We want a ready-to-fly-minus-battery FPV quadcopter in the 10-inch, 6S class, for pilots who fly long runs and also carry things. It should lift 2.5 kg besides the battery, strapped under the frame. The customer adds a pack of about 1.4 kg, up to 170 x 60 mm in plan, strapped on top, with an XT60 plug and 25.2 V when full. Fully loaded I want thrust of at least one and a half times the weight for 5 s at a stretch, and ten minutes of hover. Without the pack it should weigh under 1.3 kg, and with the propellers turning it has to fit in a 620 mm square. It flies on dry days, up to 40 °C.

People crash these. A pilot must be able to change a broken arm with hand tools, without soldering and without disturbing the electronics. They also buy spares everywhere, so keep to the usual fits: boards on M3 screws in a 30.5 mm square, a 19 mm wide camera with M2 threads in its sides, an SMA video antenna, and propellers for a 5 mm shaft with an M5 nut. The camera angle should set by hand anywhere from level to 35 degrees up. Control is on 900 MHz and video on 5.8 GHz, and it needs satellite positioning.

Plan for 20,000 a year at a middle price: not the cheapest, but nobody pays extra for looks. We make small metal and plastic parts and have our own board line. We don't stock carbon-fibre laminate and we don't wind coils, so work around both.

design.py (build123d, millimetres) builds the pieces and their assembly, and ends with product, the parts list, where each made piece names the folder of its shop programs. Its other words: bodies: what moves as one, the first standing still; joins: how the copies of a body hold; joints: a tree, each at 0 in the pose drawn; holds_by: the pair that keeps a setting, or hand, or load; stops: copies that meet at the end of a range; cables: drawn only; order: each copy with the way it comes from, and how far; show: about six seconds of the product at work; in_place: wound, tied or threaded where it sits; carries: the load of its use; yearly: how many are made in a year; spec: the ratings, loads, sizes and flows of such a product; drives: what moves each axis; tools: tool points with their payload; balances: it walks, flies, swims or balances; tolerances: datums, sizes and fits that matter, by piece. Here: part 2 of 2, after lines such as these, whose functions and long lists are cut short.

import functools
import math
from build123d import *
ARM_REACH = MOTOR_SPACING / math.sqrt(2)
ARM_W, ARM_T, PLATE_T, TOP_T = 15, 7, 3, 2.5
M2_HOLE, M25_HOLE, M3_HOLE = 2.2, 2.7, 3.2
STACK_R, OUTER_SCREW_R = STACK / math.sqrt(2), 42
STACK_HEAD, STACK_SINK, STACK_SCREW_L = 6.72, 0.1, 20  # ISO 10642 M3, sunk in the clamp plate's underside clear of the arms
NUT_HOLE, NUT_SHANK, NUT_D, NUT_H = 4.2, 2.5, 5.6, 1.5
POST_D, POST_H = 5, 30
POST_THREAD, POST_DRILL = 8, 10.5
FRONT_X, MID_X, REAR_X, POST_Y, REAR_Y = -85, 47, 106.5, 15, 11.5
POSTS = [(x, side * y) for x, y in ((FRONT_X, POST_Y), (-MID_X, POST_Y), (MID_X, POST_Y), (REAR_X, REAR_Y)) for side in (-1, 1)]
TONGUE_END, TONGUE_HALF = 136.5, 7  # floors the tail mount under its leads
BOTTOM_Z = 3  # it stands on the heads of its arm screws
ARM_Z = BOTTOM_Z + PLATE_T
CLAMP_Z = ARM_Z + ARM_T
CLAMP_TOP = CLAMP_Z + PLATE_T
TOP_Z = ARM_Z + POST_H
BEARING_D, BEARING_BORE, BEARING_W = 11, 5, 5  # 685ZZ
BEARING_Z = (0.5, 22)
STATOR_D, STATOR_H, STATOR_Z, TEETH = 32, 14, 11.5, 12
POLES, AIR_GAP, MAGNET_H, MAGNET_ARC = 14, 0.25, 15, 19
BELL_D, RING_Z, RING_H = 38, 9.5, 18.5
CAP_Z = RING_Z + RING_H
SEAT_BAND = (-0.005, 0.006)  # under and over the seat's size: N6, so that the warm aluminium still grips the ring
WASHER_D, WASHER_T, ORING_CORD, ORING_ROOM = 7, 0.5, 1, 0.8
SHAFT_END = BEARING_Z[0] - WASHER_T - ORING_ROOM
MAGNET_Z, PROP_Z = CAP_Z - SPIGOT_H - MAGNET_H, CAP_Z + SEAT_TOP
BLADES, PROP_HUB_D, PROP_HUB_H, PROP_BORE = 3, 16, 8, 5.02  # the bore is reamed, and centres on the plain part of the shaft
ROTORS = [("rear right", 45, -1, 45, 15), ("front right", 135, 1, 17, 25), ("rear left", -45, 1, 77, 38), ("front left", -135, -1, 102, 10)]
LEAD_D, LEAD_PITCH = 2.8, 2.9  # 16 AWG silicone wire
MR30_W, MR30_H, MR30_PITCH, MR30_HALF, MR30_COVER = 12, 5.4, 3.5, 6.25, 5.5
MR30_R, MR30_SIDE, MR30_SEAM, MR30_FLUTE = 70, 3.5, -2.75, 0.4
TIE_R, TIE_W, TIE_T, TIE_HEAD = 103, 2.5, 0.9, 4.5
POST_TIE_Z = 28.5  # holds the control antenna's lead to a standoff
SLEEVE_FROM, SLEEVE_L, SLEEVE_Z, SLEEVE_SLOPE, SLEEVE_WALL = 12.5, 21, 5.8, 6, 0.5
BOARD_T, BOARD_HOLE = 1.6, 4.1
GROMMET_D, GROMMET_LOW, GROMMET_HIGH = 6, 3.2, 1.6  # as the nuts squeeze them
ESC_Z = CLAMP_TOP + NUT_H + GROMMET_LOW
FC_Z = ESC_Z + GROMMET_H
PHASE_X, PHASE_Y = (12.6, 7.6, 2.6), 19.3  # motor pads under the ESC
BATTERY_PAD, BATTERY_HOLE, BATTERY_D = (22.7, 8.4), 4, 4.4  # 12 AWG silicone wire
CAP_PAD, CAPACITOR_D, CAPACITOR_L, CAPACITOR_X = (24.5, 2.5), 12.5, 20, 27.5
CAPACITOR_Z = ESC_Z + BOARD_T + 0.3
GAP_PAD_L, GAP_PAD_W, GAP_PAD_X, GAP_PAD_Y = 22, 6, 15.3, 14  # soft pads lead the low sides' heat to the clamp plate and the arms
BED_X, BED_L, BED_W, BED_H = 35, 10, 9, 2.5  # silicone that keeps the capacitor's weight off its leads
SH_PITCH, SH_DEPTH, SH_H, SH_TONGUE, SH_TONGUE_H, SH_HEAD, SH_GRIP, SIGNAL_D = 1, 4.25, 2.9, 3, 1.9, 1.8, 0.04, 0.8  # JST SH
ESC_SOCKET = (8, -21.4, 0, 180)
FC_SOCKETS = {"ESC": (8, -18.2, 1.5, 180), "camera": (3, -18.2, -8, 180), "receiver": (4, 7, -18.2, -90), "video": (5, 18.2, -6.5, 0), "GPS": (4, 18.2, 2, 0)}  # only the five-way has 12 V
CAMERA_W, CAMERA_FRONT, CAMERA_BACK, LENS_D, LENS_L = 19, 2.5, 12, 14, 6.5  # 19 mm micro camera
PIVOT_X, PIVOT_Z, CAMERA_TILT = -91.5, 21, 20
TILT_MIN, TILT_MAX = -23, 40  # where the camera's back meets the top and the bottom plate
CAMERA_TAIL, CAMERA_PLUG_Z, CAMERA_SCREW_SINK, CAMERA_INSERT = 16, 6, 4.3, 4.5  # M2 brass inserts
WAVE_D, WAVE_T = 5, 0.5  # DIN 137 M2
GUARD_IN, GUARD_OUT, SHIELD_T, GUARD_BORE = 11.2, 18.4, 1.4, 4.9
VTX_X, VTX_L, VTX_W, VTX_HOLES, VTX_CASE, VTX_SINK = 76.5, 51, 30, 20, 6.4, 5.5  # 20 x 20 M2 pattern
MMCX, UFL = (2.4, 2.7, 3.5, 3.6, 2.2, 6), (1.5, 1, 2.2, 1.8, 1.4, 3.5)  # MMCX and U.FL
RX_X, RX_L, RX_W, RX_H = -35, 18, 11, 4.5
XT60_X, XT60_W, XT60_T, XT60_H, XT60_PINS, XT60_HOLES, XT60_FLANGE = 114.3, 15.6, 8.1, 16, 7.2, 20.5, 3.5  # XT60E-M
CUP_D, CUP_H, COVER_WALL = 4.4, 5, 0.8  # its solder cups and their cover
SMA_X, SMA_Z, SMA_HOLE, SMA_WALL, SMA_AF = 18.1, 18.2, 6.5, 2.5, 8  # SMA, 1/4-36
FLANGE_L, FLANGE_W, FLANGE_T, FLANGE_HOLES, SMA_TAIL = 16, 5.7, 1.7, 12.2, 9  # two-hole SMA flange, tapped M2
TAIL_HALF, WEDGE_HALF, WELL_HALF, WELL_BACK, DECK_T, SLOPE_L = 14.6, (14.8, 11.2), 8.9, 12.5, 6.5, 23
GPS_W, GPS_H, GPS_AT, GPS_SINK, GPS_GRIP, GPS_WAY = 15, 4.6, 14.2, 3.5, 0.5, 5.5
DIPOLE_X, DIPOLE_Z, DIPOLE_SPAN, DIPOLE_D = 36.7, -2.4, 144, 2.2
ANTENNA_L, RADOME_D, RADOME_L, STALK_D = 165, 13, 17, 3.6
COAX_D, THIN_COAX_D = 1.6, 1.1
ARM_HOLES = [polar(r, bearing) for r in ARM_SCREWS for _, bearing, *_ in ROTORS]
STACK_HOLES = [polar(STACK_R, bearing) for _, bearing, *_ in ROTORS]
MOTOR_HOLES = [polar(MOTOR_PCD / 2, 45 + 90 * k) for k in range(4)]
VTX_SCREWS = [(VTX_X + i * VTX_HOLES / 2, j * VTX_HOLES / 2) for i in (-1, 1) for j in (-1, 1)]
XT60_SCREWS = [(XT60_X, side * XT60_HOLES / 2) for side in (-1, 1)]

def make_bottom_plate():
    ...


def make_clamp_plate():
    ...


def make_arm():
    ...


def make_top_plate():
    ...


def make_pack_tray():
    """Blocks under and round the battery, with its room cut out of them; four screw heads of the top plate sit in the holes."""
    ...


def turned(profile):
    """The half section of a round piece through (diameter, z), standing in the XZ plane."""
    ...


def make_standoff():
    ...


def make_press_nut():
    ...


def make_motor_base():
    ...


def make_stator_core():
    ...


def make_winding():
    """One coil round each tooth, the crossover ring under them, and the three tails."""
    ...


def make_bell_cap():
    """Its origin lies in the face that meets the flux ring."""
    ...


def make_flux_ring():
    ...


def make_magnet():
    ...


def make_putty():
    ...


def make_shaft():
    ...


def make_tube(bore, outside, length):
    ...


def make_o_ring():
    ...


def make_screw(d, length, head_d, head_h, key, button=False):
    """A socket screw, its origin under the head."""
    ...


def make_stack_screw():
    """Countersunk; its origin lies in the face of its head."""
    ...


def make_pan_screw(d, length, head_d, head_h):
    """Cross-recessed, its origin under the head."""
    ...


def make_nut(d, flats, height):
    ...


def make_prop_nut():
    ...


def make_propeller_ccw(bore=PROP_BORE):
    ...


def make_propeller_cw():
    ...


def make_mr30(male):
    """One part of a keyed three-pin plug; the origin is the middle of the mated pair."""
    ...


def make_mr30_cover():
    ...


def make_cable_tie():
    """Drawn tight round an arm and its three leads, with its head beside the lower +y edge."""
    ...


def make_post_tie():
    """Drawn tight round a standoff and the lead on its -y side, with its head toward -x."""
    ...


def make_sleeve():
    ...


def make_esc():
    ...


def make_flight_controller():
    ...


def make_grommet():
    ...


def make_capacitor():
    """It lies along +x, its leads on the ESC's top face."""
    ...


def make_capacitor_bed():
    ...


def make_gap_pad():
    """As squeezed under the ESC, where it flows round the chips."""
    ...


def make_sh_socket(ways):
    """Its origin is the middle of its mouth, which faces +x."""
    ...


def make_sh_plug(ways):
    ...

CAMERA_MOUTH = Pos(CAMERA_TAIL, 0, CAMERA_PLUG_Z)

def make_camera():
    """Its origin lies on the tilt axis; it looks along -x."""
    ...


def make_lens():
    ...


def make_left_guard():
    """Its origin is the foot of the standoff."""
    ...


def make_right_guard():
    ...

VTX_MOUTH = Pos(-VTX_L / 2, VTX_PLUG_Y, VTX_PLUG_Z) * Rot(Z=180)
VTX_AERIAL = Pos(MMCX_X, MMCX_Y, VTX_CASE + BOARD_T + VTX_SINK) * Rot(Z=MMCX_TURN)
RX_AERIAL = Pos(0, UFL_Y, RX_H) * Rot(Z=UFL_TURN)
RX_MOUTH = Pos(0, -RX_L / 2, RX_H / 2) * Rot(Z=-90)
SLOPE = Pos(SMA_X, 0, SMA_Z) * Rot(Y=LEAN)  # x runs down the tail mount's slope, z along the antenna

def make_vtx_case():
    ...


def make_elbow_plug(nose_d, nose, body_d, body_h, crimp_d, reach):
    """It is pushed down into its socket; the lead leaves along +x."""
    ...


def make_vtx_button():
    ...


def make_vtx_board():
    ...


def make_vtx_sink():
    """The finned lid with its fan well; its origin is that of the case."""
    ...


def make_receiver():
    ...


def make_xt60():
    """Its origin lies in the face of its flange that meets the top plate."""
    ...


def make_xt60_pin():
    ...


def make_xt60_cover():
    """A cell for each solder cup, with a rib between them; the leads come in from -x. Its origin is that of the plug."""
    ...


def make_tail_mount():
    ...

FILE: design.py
def make_gps():
    with BuildPart() as gps:
        with BuildSketch():
            RectangleRounded(GPS_W, GPS_W, 1.1)
        extrude(amount=GPS_H)
        chamfer(gps.edges().group_by(Axis.Z)[-1], 0.5)
    return gps.part


def make_sma_jack():
    """Its origin lies in the outer face of the wall that carries it."""
    with BuildPart() as jack:
        revolve(turned([(0, -SMA_TAIL), (3.2, -SMA_TAIL), (3.2, -6), (5, -6), (5, -SMA_WALL), (6.35, -SMA_WALL), (6.35, 7), (5.6, 7.4), (0, 7.4)]), Axis.Z)
        with BuildSketch(Plane.XY.offset(-SMA_WALL)):
            SlotOverall(FLANGE_L, FLANGE_W, rotation=90)
            with GridLocations(0, FLANGE_HOLES, 1, 2):
                Circle(2 / 2, mode=Mode.SUBTRACT)
        extrude(amount=-FLANGE_T)
    return jack.part


def make_sma_plug():
    with BuildPart() as plug:
        add(make_nut(6.35, SMA_AF, 7))
        revolve(turned([(0, 5), (7.6, 5), (7.6, 9), (7, 9.6), (0, 9.6)]), Axis.Z)
    return plug.part


def make_antenna_stalk():
    with BuildPart() as stalk:
        revolve(turned([(0, 12), (6, 12), (5.6, 24), (STALK_D, 27), (STALK_D, ANTENNA_L - RADOME_L), (0, ANTENNA_L - RADOME_L)]), Axis.Z)
    return stalk.part


def make_radome():
    with BuildPart() as radome:
        revolve(turned([(0, 0), (6, 0), (RADOME_D, 4.5), (RADOME_D, RADOME_L - 3), (9, RADOME_L), (7, RADOME_L), (7, RADOME_L - 0.4), (0, RADOME_L - 0.4)]), Axis.Z)
        fillet(radome.edges().filter_by(GeomType.CIRCLE).filter_by(lambda e: e.radius > RADOME_D / 2 - 0.1), 3)
    return radome.part


def make_dipole():
    end = DIPOLE_SPAN / 2
    half = [(4.4, 6), (DIPOLE_D, 7.5), (DIPOLE_D, end - 17), (3.4, end - 14), (3.4, end - 0.8), (2, end), (0, end)]
    with BuildPart() as dipole:
        revolve(turned([(d, -z) for d, z in reversed(half)] + half), Axis.Z)
    return dipole.part


# ================================================================ places
ARMS = [Rot(Z=bearing) for _, bearing, *_ in ROTORS]
SIDES = [1 if math.sin(math.radians(2 * bearing)) > 0 else -1 for _, bearing, *_ in ROTORS]  # the edge of each arm that faces sideways
MOTORS = [arm * Pos(ARM_REACH, 0, CLAMP_Z) for arm in ARMS]
AXES = [Pos(motor.position) for motor in MOTORS]
BELLS = [axis * Rot(Z=rotor[4]) for axis, rotor in zip(AXES, ROTORS)]
PROPS = [axis * Pos(Z=PROP_Z) * Rot(Z=rotor[3]) for axis, rotor in zip(AXES, ROTORS)]
MR30S = [arm * Pos(MR30_R, side * MR30_SIDE, CLAMP_Z + MR30_H / 2) for arm, side in zip(ARMS, SIDES)]
SLEEVES = [motor * Pos(-SLEEVE_FROM, 0, SLEEVE_Z) * Rot(Y=-SLEEVE_SLOPE) for motor in MOTORS]
UP = Rot(X=180)  # a screw that is driven from below
CAMERA = Pos(PIVOT_X, 0, PIVOT_Z) * Rot(Y=CAMERA_TILT)
CAMERA_SEATS = [CAMERA * Rot(X=-90 * side) * Pos(Z=GUARD_OUT + SHIELD_T - CAMERA_SCREW_SINK) for side in (-1, 1)]
VTX, RX, XT60, TAIL = Pos(VTX_X, 0, ARM_Z), Pos(RX_X, 0, CLAMP_TOP), Pos(XT60_X, 0, TOP_Z), Pos(REAR_X, 0, ARM_Z)
SMA = TAIL * SLOPE
MOUTHS = {name: Pos(x, y, FC_Z + BOARD_T + SH_H / 2) * Rot(Z=bearing) for name, (_, x, y, bearing) in FC_SOCKETS.items()}
ESC_MOUTH = Pos(*ESC_SOCKET[1:3], ESC_Z + BOARD_T + SH_H / 2) * Rot(Z=ESC_SOCKET[3])
WIDE_MOUTHS = [ESC_MOUTH, MOUTHS["ESC"]]
SIGNAL_MOUTHS = [MOUTHS["receiver"], MOUTHS["GPS"], RX * RX_MOUTH]
VIDEO_MOUTHS = [MOUTHS["video"], VTX * VTX_MOUTH]
CAMERA_MOUTHS = [MOUTHS["camera"], CAMERA * CAMERA_MOUTH]
GAP_PADS = [Rot(Z=90 * k) * Pos(GAP_PAD_Y if k % 2 else GAP_PAD_X, 0, CLAMP_TOP) * Rot(Z=90) for k in range(4)]

if __name__ == "__main__":
    arm, standoff, press_nut = make_arm(), make_standoff(), make_press_nut()
    base, core, winding, cap, ring, magnet, shaft = make_motor_base(), make_stator_core(), make_winding(), make_bell_cap(), make_flux_ring(), make_magnet(), make_shaft()
    inner_ring, outer_ring = make_tube(BEARING_BORE, 6.9, BEARING_W), make_tube(7.3, BEARING_D, BEARING_W)
    washer, o_ring, shaft_screw = make_tube(BEARING_BORE + 0.1, WASHER_D, WASHER_T), make_o_ring(), make_screw(3, 5, 7.6, 1.4, 2)
    prop_cw, prop_ccw, prop_nut, nut_insert = make_propeller_cw(), make_propeller_ccw(), make_prop_nut(), make_tube(5, 6.8, 1.9)
    arm_screw, motor_screw = (make_screw(3, length, 5.5, 3, 2.5) for length in (14, 12))
    stack_screw, thin_nut, jack_screw, putty, gap_pad = make_stack_screw(), make_nut(3, 5.5, NUT_H), make_pan_screw(2, 5, 4, 1.6), make_putty(), make_gap_pad()
    post_screw, xt60_screw = make_screw(3, 8, 5.7, 1.65, 2, button=True), make_screw(2.5, 6, 4.7, 1.4, 1.5, button=True)
    camera_screw, wave_washer, vtx_screw = make_screw(2, 10, 3.8, 2, 1.5), make_tube(M2_HOLE, WAVE_D, WAVE_T), make_screw(2, 8, 3.8, 2, 1.5)
    mr30_plug, mr30_socket, mr30_cover, tie, sleeve = make_mr30(True), make_mr30(False), make_mr30_cover(), make_cable_tie(), make_sleeve()
    grommet, stack_nut, button, pin = make_grommet(), make_nut(3, 5.5, 2.4), make_vtx_button(), make_xt60_pin()
    sockets, plugs = {n: make_sh_socket(n) for n in (3, 4, 5, 8)}, {n: make_sh_plug(n) for n in (3, 4, 5, 8)}

    assembly = Compound(children=[
        Pos(Z=BOTTOM_Z) * make_bottom_plate(),  # Bottom plate-1
        *[place * Pos(Z=ARM_Z) * arm for place in ARMS],  # Arm
        Pos(Z=CLAMP_Z) * make_clamp_plate(),  # Clamp plate-1
        Pos(Z=TOP_Z) * make_top_plate(),  # Top plate-1
        Pos(Z=TOP_Z + TOP_T) * make_pack_tray(),  # Pack tray-1
        *[Pos(x, y, CLAMP_TOP) * press_nut for x, y in ARM_HOLES],  # Press nut
        *[Pos(x, y, BOTTOM_Z) * UP * arm_screw for x, y in ARM_HOLES],  # Arm screw
        *[Pos(x, y, CLAMP_Z + STACK_SINK) * UP * stack_screw for x, y in STACK_HOLES],  # Stack screw
        *[Pos(x, y, CLAMP_TOP) * thin_nut for x, y in STACK_HOLES],  # Thin nut
        *[Pos(x, y, ARM_Z) * standoff for x, y in POSTS],  # Standoff
        *[Pos(x, y, BOTTOM_Z) * UP * post_screw for x, y in POSTS],  # Standoff screw
        *[Pos(x, y, TOP_Z + TOP_T) * post_screw for x, y in POSTS],  # Standoff screw
        *[place * base for place in MOTORS],  # Motor base
        *[place * Pos(x, y, -ARM_T) * UP * motor_screw for place in MOTORS for x, y in MOTOR_HOLES],  # Motor screw
        *[place * Pos(Z=STATOR_Z) * core for place in MOTORS],  # Stator core
        *[place * Pos(Z=STATOR_Z) * winding for place in MOTORS],  # Winding
        *[place * Pos(Z=z) * outer_ring for place in MOTORS for z in BEARING_Z],  # Bearing outer ring
        *[place * Pos(Z=z) * inner_ring for place in BELLS for z in BEARING_Z],  # Bearing inner ring
        *[place * shaft for place in BELLS],  # Shaft
        *[place * Pos(Z=CAP_Z) * cap for place in BELLS],  # Bell cap
        *[place * Pos(Z=RING_Z) * ring for place in BELLS],  # Flux ring
        *[place * Pos(Z=MAGNET_Z) * Rot(Z=360 / POLES * k) * magnet for place in BELLS for k in range(POLES)],  # Magnet
        *[place * Pos(Z=MAGNET_Z) * Rot(Z=turn) * putty for place in BELLS for turn in (0, 180)],  # Balancing putty
        *[place * Pos(Z=BEARING_Z[0] - WASHER_T) * washer for place in BELLS],  # Shaft washer
        *[place * Pos(Z=SHAFT_END + ORING_ROOM / 2) * o_ring for place in BELLS],  # O-ring
        *[place * Pos(Z=SHAFT_END) * UP * shaft_screw for place in BELLS],  # Shaft screw
        *[place * prop_cw for place, rotor in zip(PROPS, ROTORS) if rotor[2] < 0],  # Propeller CW
        *[place * prop_ccw for place, rotor in zip(PROPS, ROTORS) if rotor[2] > 0],  # Propeller CCW
        *[place * Pos(Z=PROP_HUB_H) * prop_nut for place in PROPS],  # Propeller nut
        *[place * Pos(Z=PROP_HUB_H + 5) * nut_insert for place in PROPS],  # Nut insert
        *[place * sleeve for place in SLEEVES],  # Lead sleeve
        *[place * Pos(TIE_R, 0, ARM_Z) * Rot(Z=90 - 90 * side) * tie for place, side in zip(ARMS, SIDES)],  # Cable tie
        *[place * mr30_plug for place in MR30S],  # Motor plug
        *[place * mr30_socket for place in MR30S],  # Motor socket
        *[place * Rot(Z=turn) * Pos(X=MR30_HALF) * mr30_cover for place in MR30S for turn in (0, 180)],  # Plug cover
        Pos(MID_X, POST_Y, POST_TIE_Z) * make_post_tie(),  # Post tie-1
        *[place * gap_pad for place in GAP_PADS],  # Gap pad
        Pos(Z=ESC_Z) * make_esc(),  # ESC-1
        Pos(Z=FC_Z) * make_flight_controller(),  # Flight controller-1
        *[Pos(x, y, z - GROMMET_LOW) * grommet for z in (ESC_Z, FC_Z) for x, y in STACK_HOLES],  # Grommet
        *[Pos(x, y, FC_Z + BOARD_T + GROMMET_HIGH) * stack_nut for x, y in STACK_HOLES],  # Stack nut
        Pos(CAPACITOR_X, 0, CAPACITOR_Z) * make_capacitor(),  # Capacitor-1
        Pos(BED_X, 0, CLAMP_TOP) * make_capacitor_bed(),  # Capacitor bed-1
        *[place * sockets[8] for place in WIDE_MOUTHS],  # Harness socket
        *[place * plugs[8] for place in WIDE_MOUTHS],  # Harness plug
        *[place * sockets[4] for place in SIGNAL_MOUTHS[:2]],  # Signal socket
        *[place * plugs[4] for place in SIGNAL_MOUTHS],  # Signal plug
        VIDEO_MOUTHS[0] * sockets[5],  # Video socket-1
        *[place * plugs[5] for place in VIDEO_MOUTHS],  # Video plug
        CAMERA_MOUTHS[0] * sockets[3],  # Camera socket-1
        *[place * plugs[3] for place in CAMERA_MOUTHS],  # Camera plug
        CAMERA * make_camera(),  # Camera-1
        CAMERA * Pos(X=1.5 - CAMERA_FRONT - LENS_L) * Rot(Y=-90) * make_lens(),  # Lens-1
        Pos(FRONT_X, -POST_Y, ARM_Z) * make_left_guard(),  # Left guard-1
        Pos(FRONT_X, POST_Y, ARM_Z) * make_right_guard(),  # Right guard-1
        *[place * wave_washer for place in CAMERA_SEATS],  # Wave washer
        *[place * Pos(Z=WAVE_T) * camera_screw for place in CAMERA_SEATS],  # Camera screw
        VTX * make_vtx_case(),  # Transmitter case-1
        VTX * Pos(Z=VTX_CASE) * make_vtx_board(),  # Transmitter board-1
        VTX * make_vtx_sink(),  # Transmitter heat sink-1
        *[VTX * Pos(x, 1 - VTX_W / 2, VTX_CASE / 2) * button for x in (-16.5, 0)],  # Transmitter button
        *[Pos(x, y, BOTTOM_Z) * UP * vtx_screw for x, y in VTX_SCREWS],  # Transmitter screw
        VTX * VTX_AERIAL * make_elbow_plug(*MMCX),  # Pigtail plug-1
        RX * make_receiver(),  # Receiver-1
        RX * RX_AERIAL * make_elbow_plug(*UFL),  # Dipole plug-1
        XT60 * make_xt60(),  # Battery plug-1
        *[XT60 * Pos(Y=side * XT60_PINS / 2) * pin for side in (-1, 1)],  # Battery pin
        XT60 * make_xt60_cover(),  # Terminal cover-1
        *[Pos(x, y, TOP_Z + TOP_T) * xt60_screw for x, y in XT60_SCREWS],  # Battery plug screw
        TAIL * make_tail_mount(),  # Tail mount-1
        SMA * Pos(GPS_AT, 0, -GPS_SINK) * make_gps(),  # GPS module-1
        SMA * make_sma_jack(),  # Antenna jack-1
        *[SMA * Pos(Y=side * FLANGE_HOLES / 2) * jack_screw for side in (-1, 1)],  # Jack screw
        SMA * Pos(Z=2.4) * Rot(Z=30) * make_sma_plug(),  # Antenna plug-1
        SMA * make_antenna_stalk(),  # Antenna stalk-1
        SMA * Pos(Z=ANTENNA_L - RADOME_L) * make_radome(),  # Antenna cap-1
        TAIL * Pos(DIPOLE_X, 0, DIPOLE_Z) * Rot(X=90) * make_dipole(),  # Control antenna-1
    ])


# ================================================================ cables
def way(body, place, *stops):
    """Points of a cable: (point, direction) in the frame of place."""
    return [[body, list((place * Pos(point)).position), list(((place * Pos(heading)).position - place.position).normalized())] for point, heading in stops]


def cable(d, colour, *ways):
    return {"d": d, "finish": f"{COLOURS[colour]} plastic", "through": [stop for part in ways for stop in part]}


def fixed(*stops):
    return way("frame", Location(), *stops)


def plug_end(mouth, ways, k, leaving, body="frame"):
    """Where wire k leaves or enters the back of a signal plug."""
    return way(body, mouth, ((SH_HEAD, (k - (ways - 1) / 2) * SH_PITCH, 0), (1 if leaving else -1, 0, 0)))


def crimp_end(place, plug):
    """Where the lead leaves an elbow plug."""
    *_, height, _, reach = plug
    return way("frame", place, ((reach, 0, height / 2), AHEAD))


AHEAD, BACK, DOWN = (1, 0, 0), (-1, 0, 0), (0, 0, -1)
COLOURS = {"black": "#202224", "red": "#c8281e", "yellow": "#e0c040", "white": "#eeeeee", "blue": "#3060c0", "tan": "#b08a5a"}
cables = []
for arm_place, side, plug_place, sleeve_place, motor_place in zip(ARMS, SIDES, MR30S, SLEEVES, MOTORS):
    sx, sy = (math.copysign(1, v) for v in tuple(motor_place.position)[:2])
    end = MR30_HALF + MR30_COVER
    for k, pad_x in zip((-1, 0, 1), PHASE_X):
        v, pin_y = side * k * LEAD_PITCH, side * k * MR30_PITCH
        cables.append(cable(LEAD_D, "black",
                            fixed(((sx * pad_x, sy * PHASE_Y, ESC_Z - LEAD_D / 2), (sx * 0.55, sy, 0))),
                            way("frame", arm_place, ((OUTER_SCREW_R + 2, side * 7.2 + v, CLAMP_TOP + LEAD_D / 2 + 0.8), (1, -0.2 * side, 0))),
                            way("frame", plug_place, ((-end, pin_y, 0), AHEAD), ((-MR30_HALF, pin_y, 0), AHEAD))))
        cables.append(cable(LEAD_D, "black",
                            way("frame", plug_place, ((MR30_HALF, pin_y, 0), AHEAD), ((end, pin_y, 0), AHEAD)),
                            way("frame", arm_place, *[((r, v, CLAMP_Z + LEAD_PITCH / 2), AHEAD) for r in (TIE_R - TIE_W, TIE_R + 30)]),
                            way("frame", sleeve_place, ((-SLEEVE_L, v, 0), AHEAD), ((0, v, 0), AHEAD))))

for side, colour in ((-1, "red"), (1, "black")):
    pad_x, pad_y = BATTERY_PAD
    cables.append(cable(BATTERY_D, colour, fixed(
        ((pad_x, side * pad_y, ESC_Z + BOARD_T + BATTERY_D / 2), AHEAD), ((MID_X, side * 9, 25), AHEAD), ((84, side * 8, 27.6), AHEAD),
        ((102, side * 5, 22.2), (1, -0.15 * side, -0.45)), ((XT60_X - CUP_D / 2, side * XT60_PINS / 2, TOP_Z + TOP_T - XT60_H - 2.7), AHEAD))))

loop_x = ESC_SOCKET[1] - SH_HEAD - 3.2
for k, colour in enumerate(("red", "black", "white", "white", "white", "white", "yellow", "blue")):
    y = (ESC_SOCKET[2] + FC_SOCKETS["ESC"][2]) / 2 - (k - 3.5) * SH_PITCH
    cables.append(cable(SIGNAL_D, colour, plug_end(ESC_MOUTH, 8, k, True), fixed(((loop_x, y, (ESC_Z + FC_Z) / 2 + BOARD_T + SH_H / 2), (0, 0, 1))),
                        plug_end(MOUTHS["ESC"], 8, k, False)))

for k, colour in enumerate(("red", "black", "yellow")):
    y = 1 - k
    cables.append(cable(SIGNAL_D, colour, plug_end(MOUTHS["camera"], 3, k, True),
                        fixed(((-36, y - 6, 26), (-1, 0, -0.5)), ((-52, y - 2, 12), (-1, 0.1, -0.4)), ((-62, y, 10), (-1, 0, 0.3)), ((-68, y, 15.5), (-0.5, 0, 1))),
                        plug_end(CAMERA_MOUTHS[1], 3, 2 - k, False, "camera")))

for k, colour in enumerate(("red", "black", "yellow", "white")):
    n = k - 1.5
    cables.append(cable(SIGNAL_D, colour, plug_end(MOUTHS["receiver"], 4, k, True),
                        fixed(((5 + n, -23.4, 32.8), (-0.6, 0, 0.8)), ((3 + n, -20, 35.4), (0, 1, 0)), ((-5, -10 + n, 35), BACK), ((-21, -12 + n, 33.5), (-1, -0.5, -0.4)), ((RX_X + 1 - n, -19, 23.5), (-0.3, -0.1, -1))),
                        plug_end(RX * RX_MOUTH, 4, 3 - k, False)))
    cables.append(cable(SIGNAL_D, colour, plug_end(MOUTHS["GPS"], 4, k, True),
                        fixed(((MID_X, n, 30.5), AHEAD), ((75, n, 22), (1, 0, -0.1)), ((100, n, 21.3), AHEAD), ((103.3, n, 18), DOWN), ((103.3, n, 14), DOWN),
                              ((110.5, n, ARM_Z + 0.8), AHEAD), ((125, n, ARM_Z + 0.8), AHEAD)),
                        way("frame", SMA, ((GPS_AT - 2, n, -DECK_T - 1), (0, 0, 1)), ((GPS_AT - 2.5, n, -GPS_SINK), (-0.2, 0, 1)))))

for k, colour in enumerate(("red", "black", "yellow", "white", "black")):
    n = k - 2
    cables.append(cable(SIGNAL_D, colour, plug_end(VIDEO_MOUTHS[0], 5, k, True),
                        fixed(((28, -13.8 + 0.7 * n, 27.5 - 0.6 * n), (0.5, -0.3, -0.8)), ((36, -12.5 + n, 18.8), (1, 0.4, -0.3))), plug_end(VIDEO_MOUTHS[1], 5, 4 - k, False)))

# The 80 mm pigtail lies in a bow on the transmitter, where a finger reaches its plug, and passes under the battery plug.
cables.append(cable(COAX_D, "tan", crimp_end(VTX * VTX_AERIAL, MMCX),
                    fixed(((71, 10.5, 21), AHEAD), ((86, 4.5, 22.3), (1, -0.55, 0.2)), ((100.6, 0, 24.9), AHEAD), ((105.6, 0, 19.9), DOWN), ((113.5, 0, 12), AHEAD)),
                    way("frame", SMA, ((0, 0, -SMA_TAIL), (0, 0, 1)))))
# The control antenna's lead is tied to a standoff, and lies on the bottom plate's tongue inside the tail mount.
tied_y = POST_Y - (POST_D + THIN_COAX_D) / 2
cables.append(cable(THIN_COAX_D, "black", crimp_end(RX * RX_AERIAL, UFL),
                    fixed(((-29.5, 13, 26), (0.5, 0, 1)), ((-14, 7, 34.2), (1, -0.1, 0)), ((25, 8, 34), (1, 0.1, 0)), ((MID_X - 4, tied_y, 34.5), AHEAD),
                          *[((MID_X, tied_y, z), DOWN) for z in (POST_TIE_Z + 2, POST_TIE_Z - 3.5)], ((MID_X + 5, tied_y, 20.2), AHEAD), ((70, 13, 20.2), AHEAD), ((90, 12, 20.2), (1, -0.15, 0)),
                          ((99.3, 9.1, 21.5), (1, -0.3, 0)), ((103.2, 8.2, 17.3), DOWN), ((103.2, 7.8, 13), (0.05, -0.1, -1)), ((110, 5.5, ARM_Z + 0.7), AHEAD),
                          ((TONGUE_END - 1, 4.5, ARM_Z + 0.7), AHEAD), ((REAR_X + DIPOLE_X - 1.8, 4.5, ARM_Z + DIPOLE_Z + 1.2), (1, 0, -0.7)))))


# ================================================================ product
def copies(name, first, last=None):
    return [f"{name}-{n}" for n in range(first, (last or first) + 1)]


def of_motor(name, k, each=1):
    """The copies of a piece that belong to motor k."""
    return copies(name, k * each + 1, (k + 1) * each)


def bought(name, finish, grams, material=None, threads=()):
    piece = {"bought": name, "finish": finish, "grams": grams}
    if material:
        piece["material"] = material
    if threads:
        piece["threads"] = [{"male": male, "d": d, "pitch": pitch, "from": a, "to": b} for male, d, pitch, a, b in threads]
    return piece


def put(names, heading=None, travel=40):
    step = {"put": [names] if isinstance(names, str) else names}
    return {**step, "from": list(heading), "travel": travel} if heading else step


def facing(place, heading=AHEAD):
    return [round(v, 6) for v in (place * Pos(heading)).position - place.position]


ABOVE, BELOW = (0, 0, 1), (0, 0, -1)
# an arm bends 2 mm at full thrust and rings at 54 Hz
STIFF = {"material": "aluminium 7075-T6", "finish": "#34373a anodised"}
STIFF_SHEET = {**STIFF, "material": "aluminium 6061-T6"}  # soft enough to be blanked and to take the press nuts
LAMINATE = {"material": "phenolic laminate", "finish": "#34373a plastic"}
ANODISED, SOFT, NYLON = "#25282a anodised", "#26292b plastic", "#303335 plastic"
STATOR, VTX_NAME, ANTENNA, LOCKNUT = "3214 wound motor stator, 12 slots, 730 rpm/V, 25.2 V, 55 A peak", "5.8 GHz video transmitter 7-26 V 9 W with fan", "5.8 GHz LHCP antenna, SMA, 165 mm", "M5 low flange locknut with nylon insert"
CAMERA_NAME, XT60_NAME, MR30_NAME = "19 mm FPV camera 5 V 0.6 W", "XT60E-M panel battery plug 60 A with M2.5 brass nuts and rear cover", "MR30 three-pin motor plug pair with covers"
SMA_THREAD = (6.35, 25.4 / 36)
PROP_NAMES = ["Propeller CW-1", "Propeller CCW-1", "Propeller CCW-2", "Propeller CW-2"]
BELL_PIECES = [("Shaft", 1), ("Bell cap", 1), ("Flux ring", 1), ("Magnet", POLES), ("Balancing putty", 2), ("Bearing inner ring", 2), ("Shaft washer", 1), ("O-ring", 1), ("Shaft screw", 1), ("Propeller nut", 1), ("Nut insert", 1)]
TOP_SPEED, RATED_TORQUE, PEAK_TORQUE = 12000 * 6, 0.39, 0.72  # 12,000 rpm under load; 30 A and 55 A at 0.0131 N m/A
THRUST = 35  # N of one rotor at full throttle and 14,000 rpm, as in a hard roll; the power limit holds the four together to 89 N

joins, motor_steps, lead_steps = [], [], []
for k, (name, *_) in enumerate(ROTORS):
    n, outward = k + 1, facing(ARMS[k])
    inward = [-v for v in outward]
    rings = list(zip(of_motor("Bearing outer ring", k, 2), of_motor("Bearing inner ring", k, 2)))
    joins += [[f"Stator core-{n}", f"Motor base-{n}", "glue"], [f"Shaft-{n}", f"Bell cap-{n}", "press"], [f"Flux ring-{n}", f"Bell cap-{n}", "glue"]]
    joins += [[outer, f"Motor base-{n}", "press"] for outer, _ in rings]
    joins += [[m, f"Flux ring-{n}", "glue"] for m in of_motor("Magnet", k, POLES) + of_motor("Balancing putty", k, 2)]
    motor_steps += [
        {"group": f"{name} bell", "steps": [put(f"Bell cap-{n}"), put(f"Shaft-{n}", BELOW, 60), put(f"Flux ring-{n}", BELOW), put(of_motor("Magnet", k, POLES), BELOW),
                                            {"put": of_motor("Balancing putty", k, 2), "in_place": "poured"}]},  # spun on the balancing machine once the glue has cured
        {"group": f"{name} motor", "steps": [
            put(f"Motor base-{n}"), put(list(rings[0]), BELOW, 10), put(list(rings[1]), ABOVE, 10), put([f"Stator core-{n}", f"Winding-{n}"], ABOVE), put(f"Lead sleeve-{n}", inward, 20),
            put(f"@{name} bell", ABOVE), put(f"Shaft washer-{n}", BELOW, 10), put(f"O-ring-{n}", BELOW, 10), put(f"Shaft screw-{n}", BELOW, 10)]},
        put(f"@{name} motor", ABOVE), put(of_motor("Motor screw", k, 4), BELOW, 20)]
    # The halves of an MR30 are soldered to their leads and pushed together along the arm; laid on as a mated pair
    lead_steps += [put([f"Motor plug-{n}", f"Motor socket-{n}", *of_motor("Plug cover", k, 2)], ABOVE, 20), {"put": [f"Cable tie-{n}"], "in_place": "tied"}]
    joins += [[f"Cable tie-{n}", f"Arm-{n}", "tie"]]

PLUGGED = [("Harness plug-1", "Harness socket-1", ESC_MOUTH), ("Harness plug-2", "Harness socket-2", MOUTHS["ESC"]), ("Camera plug-1", "Camera socket-1", CAMERA_MOUTHS[0]),
           ("Camera plug-2", "Camera-1", CAMERA_MOUTHS[1]), *zip(copies("Signal plug", 1, 3), [*copies("Signal socket", 1, 2), "Receiver-1"], SIGNAL_MOUTHS),
           *zip(copies("Video plug", 1, 2), ["Video socket-1", "Transmitter heat sink-1"], VIDEO_MOUTHS)]
FC_PARTS = ["Harness socket-2", "Camera socket-1", "Video socket-1", *copies("Signal socket", 1, 2)]
joins += [[plug, socket, "press"] for plug, socket, _ in PLUGGED]  # held by their locking pips
joins += [["Pigtail plug-1", "Transmitter heat sink-1", "press"], ["Dipole plug-1", "Receiver-1", "press"]]  # held by their snap rings
joins += [[nut, "Clamp plate-1", "press"] for nut in copies("Press nut", 1, 8)]
joins += [[pin, "Battery plug-1", "press"] for pin in copies("Battery pin", 1, 2)]
joins += [[pad, "Clamp plate-1", "glue"] for pad in copies("Gap pad", 1, 4)] + [["Post tie-1", "Standoff-6", "tie"]]
joins += [[part, "Flight controller-1", "solder"] for part in FC_PARTS] + [[part, "ESC-1", "solder"] for part in ("Harness socket-1", "Capacitor-1")]
joins += [["Left guard-1", "Standoff-1", "press"], ["Right guard-1", "Standoff-2", "press"], ["Tail mount-1", "Standoff-7", "press"], ["Tail mount-1", "Standoff-8", "press"],
          ["GPS module-1", "Tail mount-1", "press"], ["Control antenna-1", "Tail mount-1", "snap"], ["Capacitor bed-1", "Capacitor-1", "glue"], ["Capacitor bed-1", "Clamp plate-1", "glue"]]
joins += [["Receiver-1", "Clamp plate-1", "glue"], ["GPS module-1", "Tail mount-1", "glue"], ["Pack tray-1", "Top plate-1", "glue"]]  # double-sided tape
LOCKED = [*zip(copies("Shaft screw", 1, 4), copies("Shaft", 1, 4)), *[(screw, f"Motor base-{k + 1}") for k in range(4) for screw in of_motor("Motor screw", k, 4)],
          *zip(copies("Arm screw", 1, 8), copies("Press nut", 1, 8)), *zip(copies("Thin nut", 1, 4) + copies("Stack nut", 1, 4), 2 * copies("Stack screw", 1, 4)),
          *zip(copies("Standoff screw", 1, 16), 2 * copies("Standoff", 1, 8)), *[(screw, "Transmitter case-1") for screw in copies("Transmitter screw", 1, 4)],
          *[(screw, "Battery plug-1") for screw in copies("Battery plug screw", 1, 2)], *[(screw, "Antenna jack-1") for screw in copies("Jack screw", 1, 2)]]
# The top plate's screws take a weak grade, so that they let go before their standoffs turn.
joins += [[*pair, "glue"] for pair in LOCKED]  # medium thread locker, which a key undoes
ALONG_ANTENNA = facing(SMA, ABOVE)

product = {
    "name": "10-inch FPV quadcopter",
    "yearly": 20000,
    "balances": True,
    "pieces": {
        "Bottom plate": {"folder": "bottom_plate", **STIFF_SHEET},
        "Arm": {"folder": "arm", **STIFF},
        "Clamp plate": {"folder": "clamp_plate", **STIFF_SHEET},
        "Top plate": {"folder": "top_plate", **LAMINATE},
        "Motor base": {"folder": "motor_base", "material": "aluminium 7075-T6", "finish": ANODISED},
        "Bell cap": {"folder": "bell_cap", "material": "aluminium 7075-T6", "finish": ANODISED},
        "Flux ring": {"folder": "flux_ring", "material": "mild steel S235", "finish": "#303335 paint"},
        "Shaft": {"folder": "shaft", "material": "stainless steel 420", "finish": "stainless steel"},
        "Propeller CW": {"folder": "propeller_cw", "material": "PA6-GF30", "finish": NYLON},
        "Propeller CCW": {"folder": "propeller_ccw", "material": "PA6-GF30", "finish": NYLON},
        "Left guard": {"folder": "left_guard", "material": "TPU", "finish": SOFT},
        "Right guard": {"folder": "right_guard", "material": "TPU", "finish": SOFT},
        "Tail mount": {"folder": "tail_mount", "material": "TPU", "finish": SOFT},
        "Pack tray": {"folder": "pack_tray", "material": "TPU", "finish": SOFT},
        "ESC": {"folder": "esc", "material": "FR4", "finish": "black plastic"},
        "Flight controller": {"folder": "flight_controller", "material": "FR4", "finish": "black plastic"},
        "Standoff": bought("M3 x 30 knurled aluminium standoff, 5 mm", ANODISED, 1.2, "aluminium", [(False, 3, 0.5, [0, 0, a], [0, 0, b]) for a, b in ((0, POST_THREAD), (POST_H, POST_H - POST_THREAD))]),
        "Press nut": bought("M3 knurled press nut", "zinc steel", 0.35, "steel", [(False, 3, 0.5, [0, 0, NUT_H], [0, 0, -NUT_SHANK])]),
        "Arm screw": {"bought": "ISO4762 M3x14", "finish": "blackened steel"},
        "Stack screw": {"bought": f"ISO10642 M3x{STACK_SCREW_L}", "finish": "zinc steel"},
        "Thin nut": {"bought": "ISO4035 M3", "finish": "zinc steel"},
        "Standoff screw": {"bought": "ISO7380 M3x8", "finish": "blackened steel"},
        "Motor screw": {"bought": "ISO4762 M3x12", "finish": "blackened steel"},
        "Camera screw": {"bought": "ISO4762 M2x10", "finish": "blackened steel"},
        "Wave washer": {"bought": "DIN137 M2", "finish": "blackened steel"},

        "Transmitter screw": {"bought": "ISO4762 M2x8", "finish": "blackened steel"},
        "Battery plug screw": {"bought": "ISO7380 M2.5x6", "finish": "blackened steel"},
        "Stack nut": {"bought": "ISO4032 M3", "finish": "zinc steel"},
        "Stator core": bought(STATOR, "#56705c paint", 39, "electrical steel"),
        "Winding": bought(STATOR, "#8a3c26 paint", 21, "copper"),
        "Bearing outer ring": {"bought": "BEARING 685"},  # shielded, P5, C3; drawn as its two rings
        "Bearing inner ring": {"bought": "BEARING 685"},
        "Magnet": bought("N48SH arc magnet 15 x 5.6 x 1.2, nickel plated", "nickel", 0.77, "neodymium"),
        "Balancing putty": bought("two-part epoxy balancing putty", "#3060c0 plastic", 0.015, "epoxy"),
        "Shaft washer": bought("brass shim washer 5 x 7 x 0.5", "brass", 0.08, "brass"),
        "O-ring": {"bought": f"ORING {BEARING_BORE}x{ORING_CORD}", "material": "rubber NBR"},
        "Shaft screw": bought("M3x5 wafer-head socket screw", "zinc steel", 0.7, "steel", [(True, 3, 0.5, [0, 0, 0], [0, 0, -5])]),
        "Propeller nut": bought(LOCKNUT, "blackened steel", 1.8, "steel", [(False, 5, 0.8, [0, 0, 0], [0, 0, 5])]),
        "Nut insert": bought(LOCKNUT, "white plastic", 0.04, "PA6"),
        "Lead sleeve": bought("heat-shrink sleeve 8 mm", "black rubber", 0.3, "rubber"),
        "Cable tie": bought("cable tie 2.5 x 100", "black plastic", 0.2, "PA6"),
        "Post tie": bought("cable tie 2.5 x 60", "black plastic", 0.1, "PA6"),
        "Motor plug": bought(MR30_NAME, "#f0cd5a plastic", 1.1, "PA6"),
        "Motor socket": bought(MR30_NAME, "#f0cd5a plastic", 1.3, "PA6"),
        "Plug cover": bought(MR30_NAME, "#8c8c8e plastic", 0.25, "PA6"),
        "Grommet": bought("M3 silicone stack grommet", "#62b8e6 rubber", 0.12, "silicone"),
        "Capacitor": bought("low-ESR electrolytic capacitor 1000 uF 35 V, 12.5 x 20", "black plastic", 3.8),
        "Capacitor bed": bought("neutral-cure silicone adhesive", "black rubber", 0.1, "silicone"),
        "Gap pad": bought("soft self-adhesive silicone thermal pad 22 x 6 x 5, 6 W/mK", "#3a3d40 rubber", 2, "silicone"),
        "Harness socket": bought("JST SH socket SM08B-SRSS-TB", "#eee8d8 plastic", 0.2),
        "Harness plug": bought("JST SH plug SHR-08V-S", "white plastic", 0.1),
        "Signal socket": bought("JST SH socket SM04B-SRSS-TB", "#eee8d8 plastic", 0.12),
        "Signal plug": bought("JST SH plug SHR-04V-S", "white plastic", 0.06),
        "Video socket": bought("JST SH socket SM05B-SRSS-TB", "#eee8d8 plastic", 0.14),
        "Video plug": bought("JST SH plug SHR-05V-S", "white plastic", 0.07),
        "Camera socket": bought("JST SH socket SM03B-SRSS-TB", "#eee8d8 plastic", 0.1),
        "Camera plug": bought("JST SH plug SHR-03V-S", "white plastic", 0.05),
        "Camera": bought(CAMERA_NAME, "#3a3d40 plastic", 7.5, None, [(False, 2, 0.4, [0, s * CAMERA_W / 2, 0], [0, s * (CAMERA_W / 2 - CAMERA_INSERT), 0]) for s in (-1, 1)]),
        "Lens": bought(CAMERA_NAME, "clear", 0.2, "glass"),
        "Transmitter case": bought(VTX_NAME, ANODISED, 17, "aluminium", [(False, 2, 0.4, [x - VTX_X, y, 0], [x - VTX_X, y, VTX_CASE]) for x, y in VTX_SCREWS]),
        "Transmitter board": bought(VTX_NAME, "#b8502e plastic", 7),
        "Transmitter heat sink": bought(VTX_NAME, ANODISED, 15, "aluminium"),
        "Transmitter button": bought(VTX_NAME, "#b8bcbc plastic", 0.05),
        "Receiver": bought("900 MHz ExpressLRS receiver 5 V 0.5 W, sleeved", "#66686c plastic", 1.5),
        "GPS module": bought("M10 GPS module 15 x 15, 5 V 0.2 W, sleeved", "black plastic", 3),
        "Battery plug": bought(XT60_NAME, "black plastic", 2.5, "PA6", [(False, 2.5, 0.45, [0, y, 0], [0, y, -XT60_FLANGE]) for _, y in XT60_SCREWS]),
        "Battery pin": bought(XT60_NAME, "gold", 1.4, "brass"),
        "Terminal cover": bought(XT60_NAME, "black plastic", 0.4, "PA6"),
        "Antenna jack": bought("SMA two-hole flange jack on an 80 mm coaxial pigtail", "gold", 3.6, "brass", [
            (True, *SMA_THREAD, [0, 0, -SMA_WALL], [0, 0, 7.4]),
            *[(False, 2, 0.4, [0, s * FLANGE_HOLES / 2, -SMA_WALL], [0, s * FLANGE_HOLES / 2, -SMA_WALL - FLANGE_T]) for s in (-1, 1)]]),
        "Jack screw": {"bought": "ISO7045 M2x5", "finish": "blackened steel"},
        "Pigtail plug": bought("MMCX elbow plug for 1.6 mm coaxial cable", "gold", 0.5, "brass"),
        "Dipole plug": bought("U.FL plug for 1.1 mm coaxial cable", "gold", 0.04, "brass"),
        "Antenna plug": bought(ANTENNA, "#d8c09a paint", 2.8, "brass", [(False, *SMA_THREAD, [0, 0, 0], [0, 0, 5])]),
        "Antenna stalk": bought(ANTENNA, "black plastic", 7),
        "Antenna cap": bought(ANTENNA, "#ececf0 plastic", 2.2),
        "Control antenna": bought("900 MHz T dipole antenna", "black plastic", 3.5),
    },
    "bodies": {
        "frame": ["Bottom plate-1"],
        **{f"{name} rotor": [PROP_NAMES[k], *[c for piece, each in BELL_PIECES for c in of_motor(piece, k, each)]] for k, (name, *_) in enumerate(ROTORS)},
        "camera": ["Camera-1", "Lens-1", "Camera plug-2", *copies("Camera screw", 1, 2)],
    },
    "carries": [{"on": ["Top plate-1"], "newtons": 60}, {"on": ["Bottom plate-1"], "newtons": 50}],  # in a burst, with margin: a 1.4 kg battery at 3.4 g, through its tray; the payload at 1.7 g
    "joins": joins,
    "joints": [
        *[{"name": name, "type": "hinge", "on": "frame", "moves": f"{name} rotor", "at": list(axis.position), "axis": [0, 0, hand]} for (name, _, hand, *_), axis in zip(ROTORS, AXES)],
        {"name": "camera tilt", "type": "hinge", "on": "frame", "moves": "camera", "at": [PIVOT_X, 0, PIVOT_Z], "axis": [0, 1, 0],
         "range": [TILT_MIN - CAMERA_TILT, TILT_MAX - CAMERA_TILT], "holds_by": ["Camera-1", "Left guard-1"]},  # and the right guard alike
    ],
    "stops": [{"joint": "camera tilt", "at": TILT_MIN - CAMERA_TILT, "between": ["Camera-1", "Top plate-1"]},
              {"joint": "camera tilt", "at": TILT_MAX - CAMERA_TILT, "between": ["Camera-1", "Bottom plate-1"]}],
    "drives": [{"joint": name, "by": [f"Stator core-{k + 1}", f"Flux ring-{k + 1}"], "rated": RATED_TORQUE, "peak": PEAK_TORQUE, "speed": TOP_SPEED, "brake": False}
               for k, (name, *_) in enumerate(ROTORS)],
    "tools": [{"on": "Bottom plate-1", "at": [0, 0, BOTTOM_Z], "payload_kg": 2.5}],
    # Rails: VBAT, 21 to 25.2 V from the 6S pack through the XT60 and two 12 AWG leads. Braking lifts it to 30 V; a suppressor clamps spikes at 45 V, and all regulators and MOSFETs bear 60 V.
    #   On the ESC: 10 V, 40 mA for the gate drivers; 3.3 V, 55 mA for the four processors.
    #   On the flight controller, from VBAT in the harness: 12 V, 0.75 A for the video transmitter; 5 V, 0.5 A; 3.3 V, 0.15 A.
    # Motors 1 to 4: one ESC channel each (six MOSFETs, each with its gate resistor), three 16 AWG leads through an MR30; 30 A rated, 55 A peak. No brakes, no encoders: back-EMF gives the angle.
    #   Left to themselves they would run on to 14,000 rpm and 45 A each, so the flight controller reads the ESC's shunt and holds the throttle to the power limits:
    #                        rpm      thrust of all    in a motor lead (MR30: 15 A, 30 A in bursts)    from a 21 V pack (XT60: 60 A, 120 A in bursts)
    #     hover at 5 kg      8,400    49 N             13 A rms                                        39 A
    #     1,000 W, steady    8,900    55 N             15 A rms                                        48 A
    #     2,000 W for 10 s   11,300   89 N             24 A rms                                        95 A
    #   The peak flows for about 0.1 s while a rotor speeds up, and warms an MR30's contact by 1 K.
    #   The shunts are read through sense tracks of their own, so the copper's drop stays out of the limits.
    #   The ESC loses 13 W at the steady limit and 30 W in a burst. It sheds 0.6 W/K, two thirds of it through the gap pads, the clamp plate and the arms in the downwash.
    # Harness, ESC to flight controller: VBAT, ground, throttles 1 to 4, current, telemetry.
    # Camera: 5 V, ground, video to the overlay chip. Transmitter: 12 V, ground, video, control, video ground; MMCX pigtail to the SMA jack.
    # Receiver: 5 V, ground, UART 1; U.FL lead to the dipole. GPS: 5 V, ground, UART 6. Gyro and barometer sit on the flight controller; its USB lines pass an ESD array.
    # The battery is the buyer's. There is no fuse and no stop button: the radio disarms the motors, and the battery plug isolates.
    "cables": cables,
    "order": [
        put("Bottom plate-1"),
        {"group": "clamp", "steps": [put("Clamp plate-1"), put(copies("Press nut", 1, 8), ABOVE, 10), put(copies("Stack screw", 1, 4), BELOW, 25), put(copies("Thin nut", 1, 4), ABOVE, 20)]},
        # The first arm's screws pin the plates to each other. The other arms slide home between them, and all screws are tightened after the last.
        put("Arm-1", ABOVE, 20), put("@clamp", ABOVE, 20), put(["Arm screw-1", "Arm screw-5"], BELOW, 20),
        *[step for n in (2, 3, 4) for step in (put(f"Arm-{n}", facing(ARMS[n - 1]), 55), put([f"Arm screw-{n}", f"Arm screw-{n + 4}"], BELOW, 20))],
        put(copies("Standoff", 1, 8), ABOVE, 20), put(copies("Standoff screw", 1, 8), BELOW, 20),
        {"group": "transmitter", "steps": [put(["Transmitter case-1", "Transmitter board-1", "Transmitter heat sink-1", *copies("Transmitter button", 1, 2)]), put("Video plug-2", BACK, 10)]},
        put("@transmitter", ABOVE), put(copies("Transmitter screw", 1, 4), BELOW, 20),
        *motor_steps,
        {"group": "ESC", "steps": [put("ESC-1"), put("Harness socket-1", ABOVE, 10), put("Capacitor-1", ABOVE, 20), put(copies("Grommet", 1, 4), BELOW, 10)]},
        # The motor leads are soldered under the ESC before it is lowered.
        put(copies("Gap pad", 1, 4), ABOVE, 20), put("@ESC", ABOVE), {"put": ["Capacitor bed-1"], "in_place": "poured"},
        {"group": "flight controller", "steps": [put("Flight controller-1"), put(FC_PARTS, ABOVE, 10), put(copies("Grommet", 5, 8), BELOW, 10)]},
        put("@flight controller", ABOVE), put(copies("Stack nut", 1, 4), ABOVE, 10), put("Receiver-1", ABOVE),
        {"group": "nose", "steps": [put(["Camera-1", "Lens-1"]), put("Left guard-1", (0, -1, 0), 10), put("Right guard-1", (0, 1, 0), 10),
                                    *[put(f"{piece}-{n}", (0, side, 0), 20) for n, side in ((1, -1), (2, 1)) for piece in ("Wave washer", "Camera screw")]]},
        put("@nose", ABOVE),
        {"group": "tail", "steps": [put("Tail mount-1"), put("Antenna jack-1", [-v for v in ALONG_ANTENNA]), put(copies("Jack screw", 1, 2), ALONG_ANTENNA, 20),
                                    put("GPS module-1", ALONG_ANTENNA, 20), put("Control antenna-1", BELOW, 10)]},
        put("@tail", ABOVE), put(["Pigtail plug-1", "Dipole plug-1"], ABOVE, 20), {"put": ["Post tie-1"], "in_place": "tied"},
        *[put(plug, facing(mouth), 4) for plug, _, mouth in PLUGGED[:-1]],
        *lead_steps,
        # The battery leads are soldered into the plug's cups and its cover is clipped on before it goes into the top plate.
        {"group": "lid", "steps": [put("Top plate-1"), put(["Battery plug-1", *copies("Battery pin", 1, 2), "Terminal cover-1"], BELOW, 10), put(copies("Battery plug screw", 1, 2), ABOVE, 10)]},
        put("@lid", ABOVE), put(copies("Standoff screw", 9, 16), ABOVE, 20), put("Pack tray-1", ABOVE, 20),
        put(["Antenna plug-1", "Antenna stalk-1", "Antenna cap-1"], ALONG_ANTENNA, 20),
        put(PROP_NAMES, ABOVE, 30), put([*copies("Propeller nut", 1, 4), *copies("Nut insert", 1, 4)], ABOVE, 20),
    ],
    "show": [
        {"move": {"camera tilt": -CAMERA_TILT}, "seconds": 0.7},
        {"move": {"camera tilt": TILT_MAX - CAMERA_TILT}, "seconds": 1},
        {"move": {name: 360 for name, *_ in ROTORS}, "seconds": 1.5},
        {"move": {name: 2520 for name, *_ in ROTORS}, "seconds": 3, "steady": True},
    ],
    "tolerances": {"Motor base": {"features": [{"at": [0, 0, z + BEARING_W / 2], "size": list(SEAT_BAND)} for z in BEARING_Z]}},
    "spec": {
        "grams": 1000,
        "volts": 25.2,
        "loads": [{"on": "Battery plug-1", "newtons": 60, "way": list(BELOW), "at": [XT60_X, 0, TOP_Z + TOP_T]},  # pushing the battery's plug home; then full thrust
                  *[{"on": nut, "newtons": THRUST, "way": list(ABOVE), "at": list((place * Pos(Z=PROP_HUB_H)).position)} for nut, place in zip(copies("Propeller nut", 1, 4), PROPS)]],
    },
}
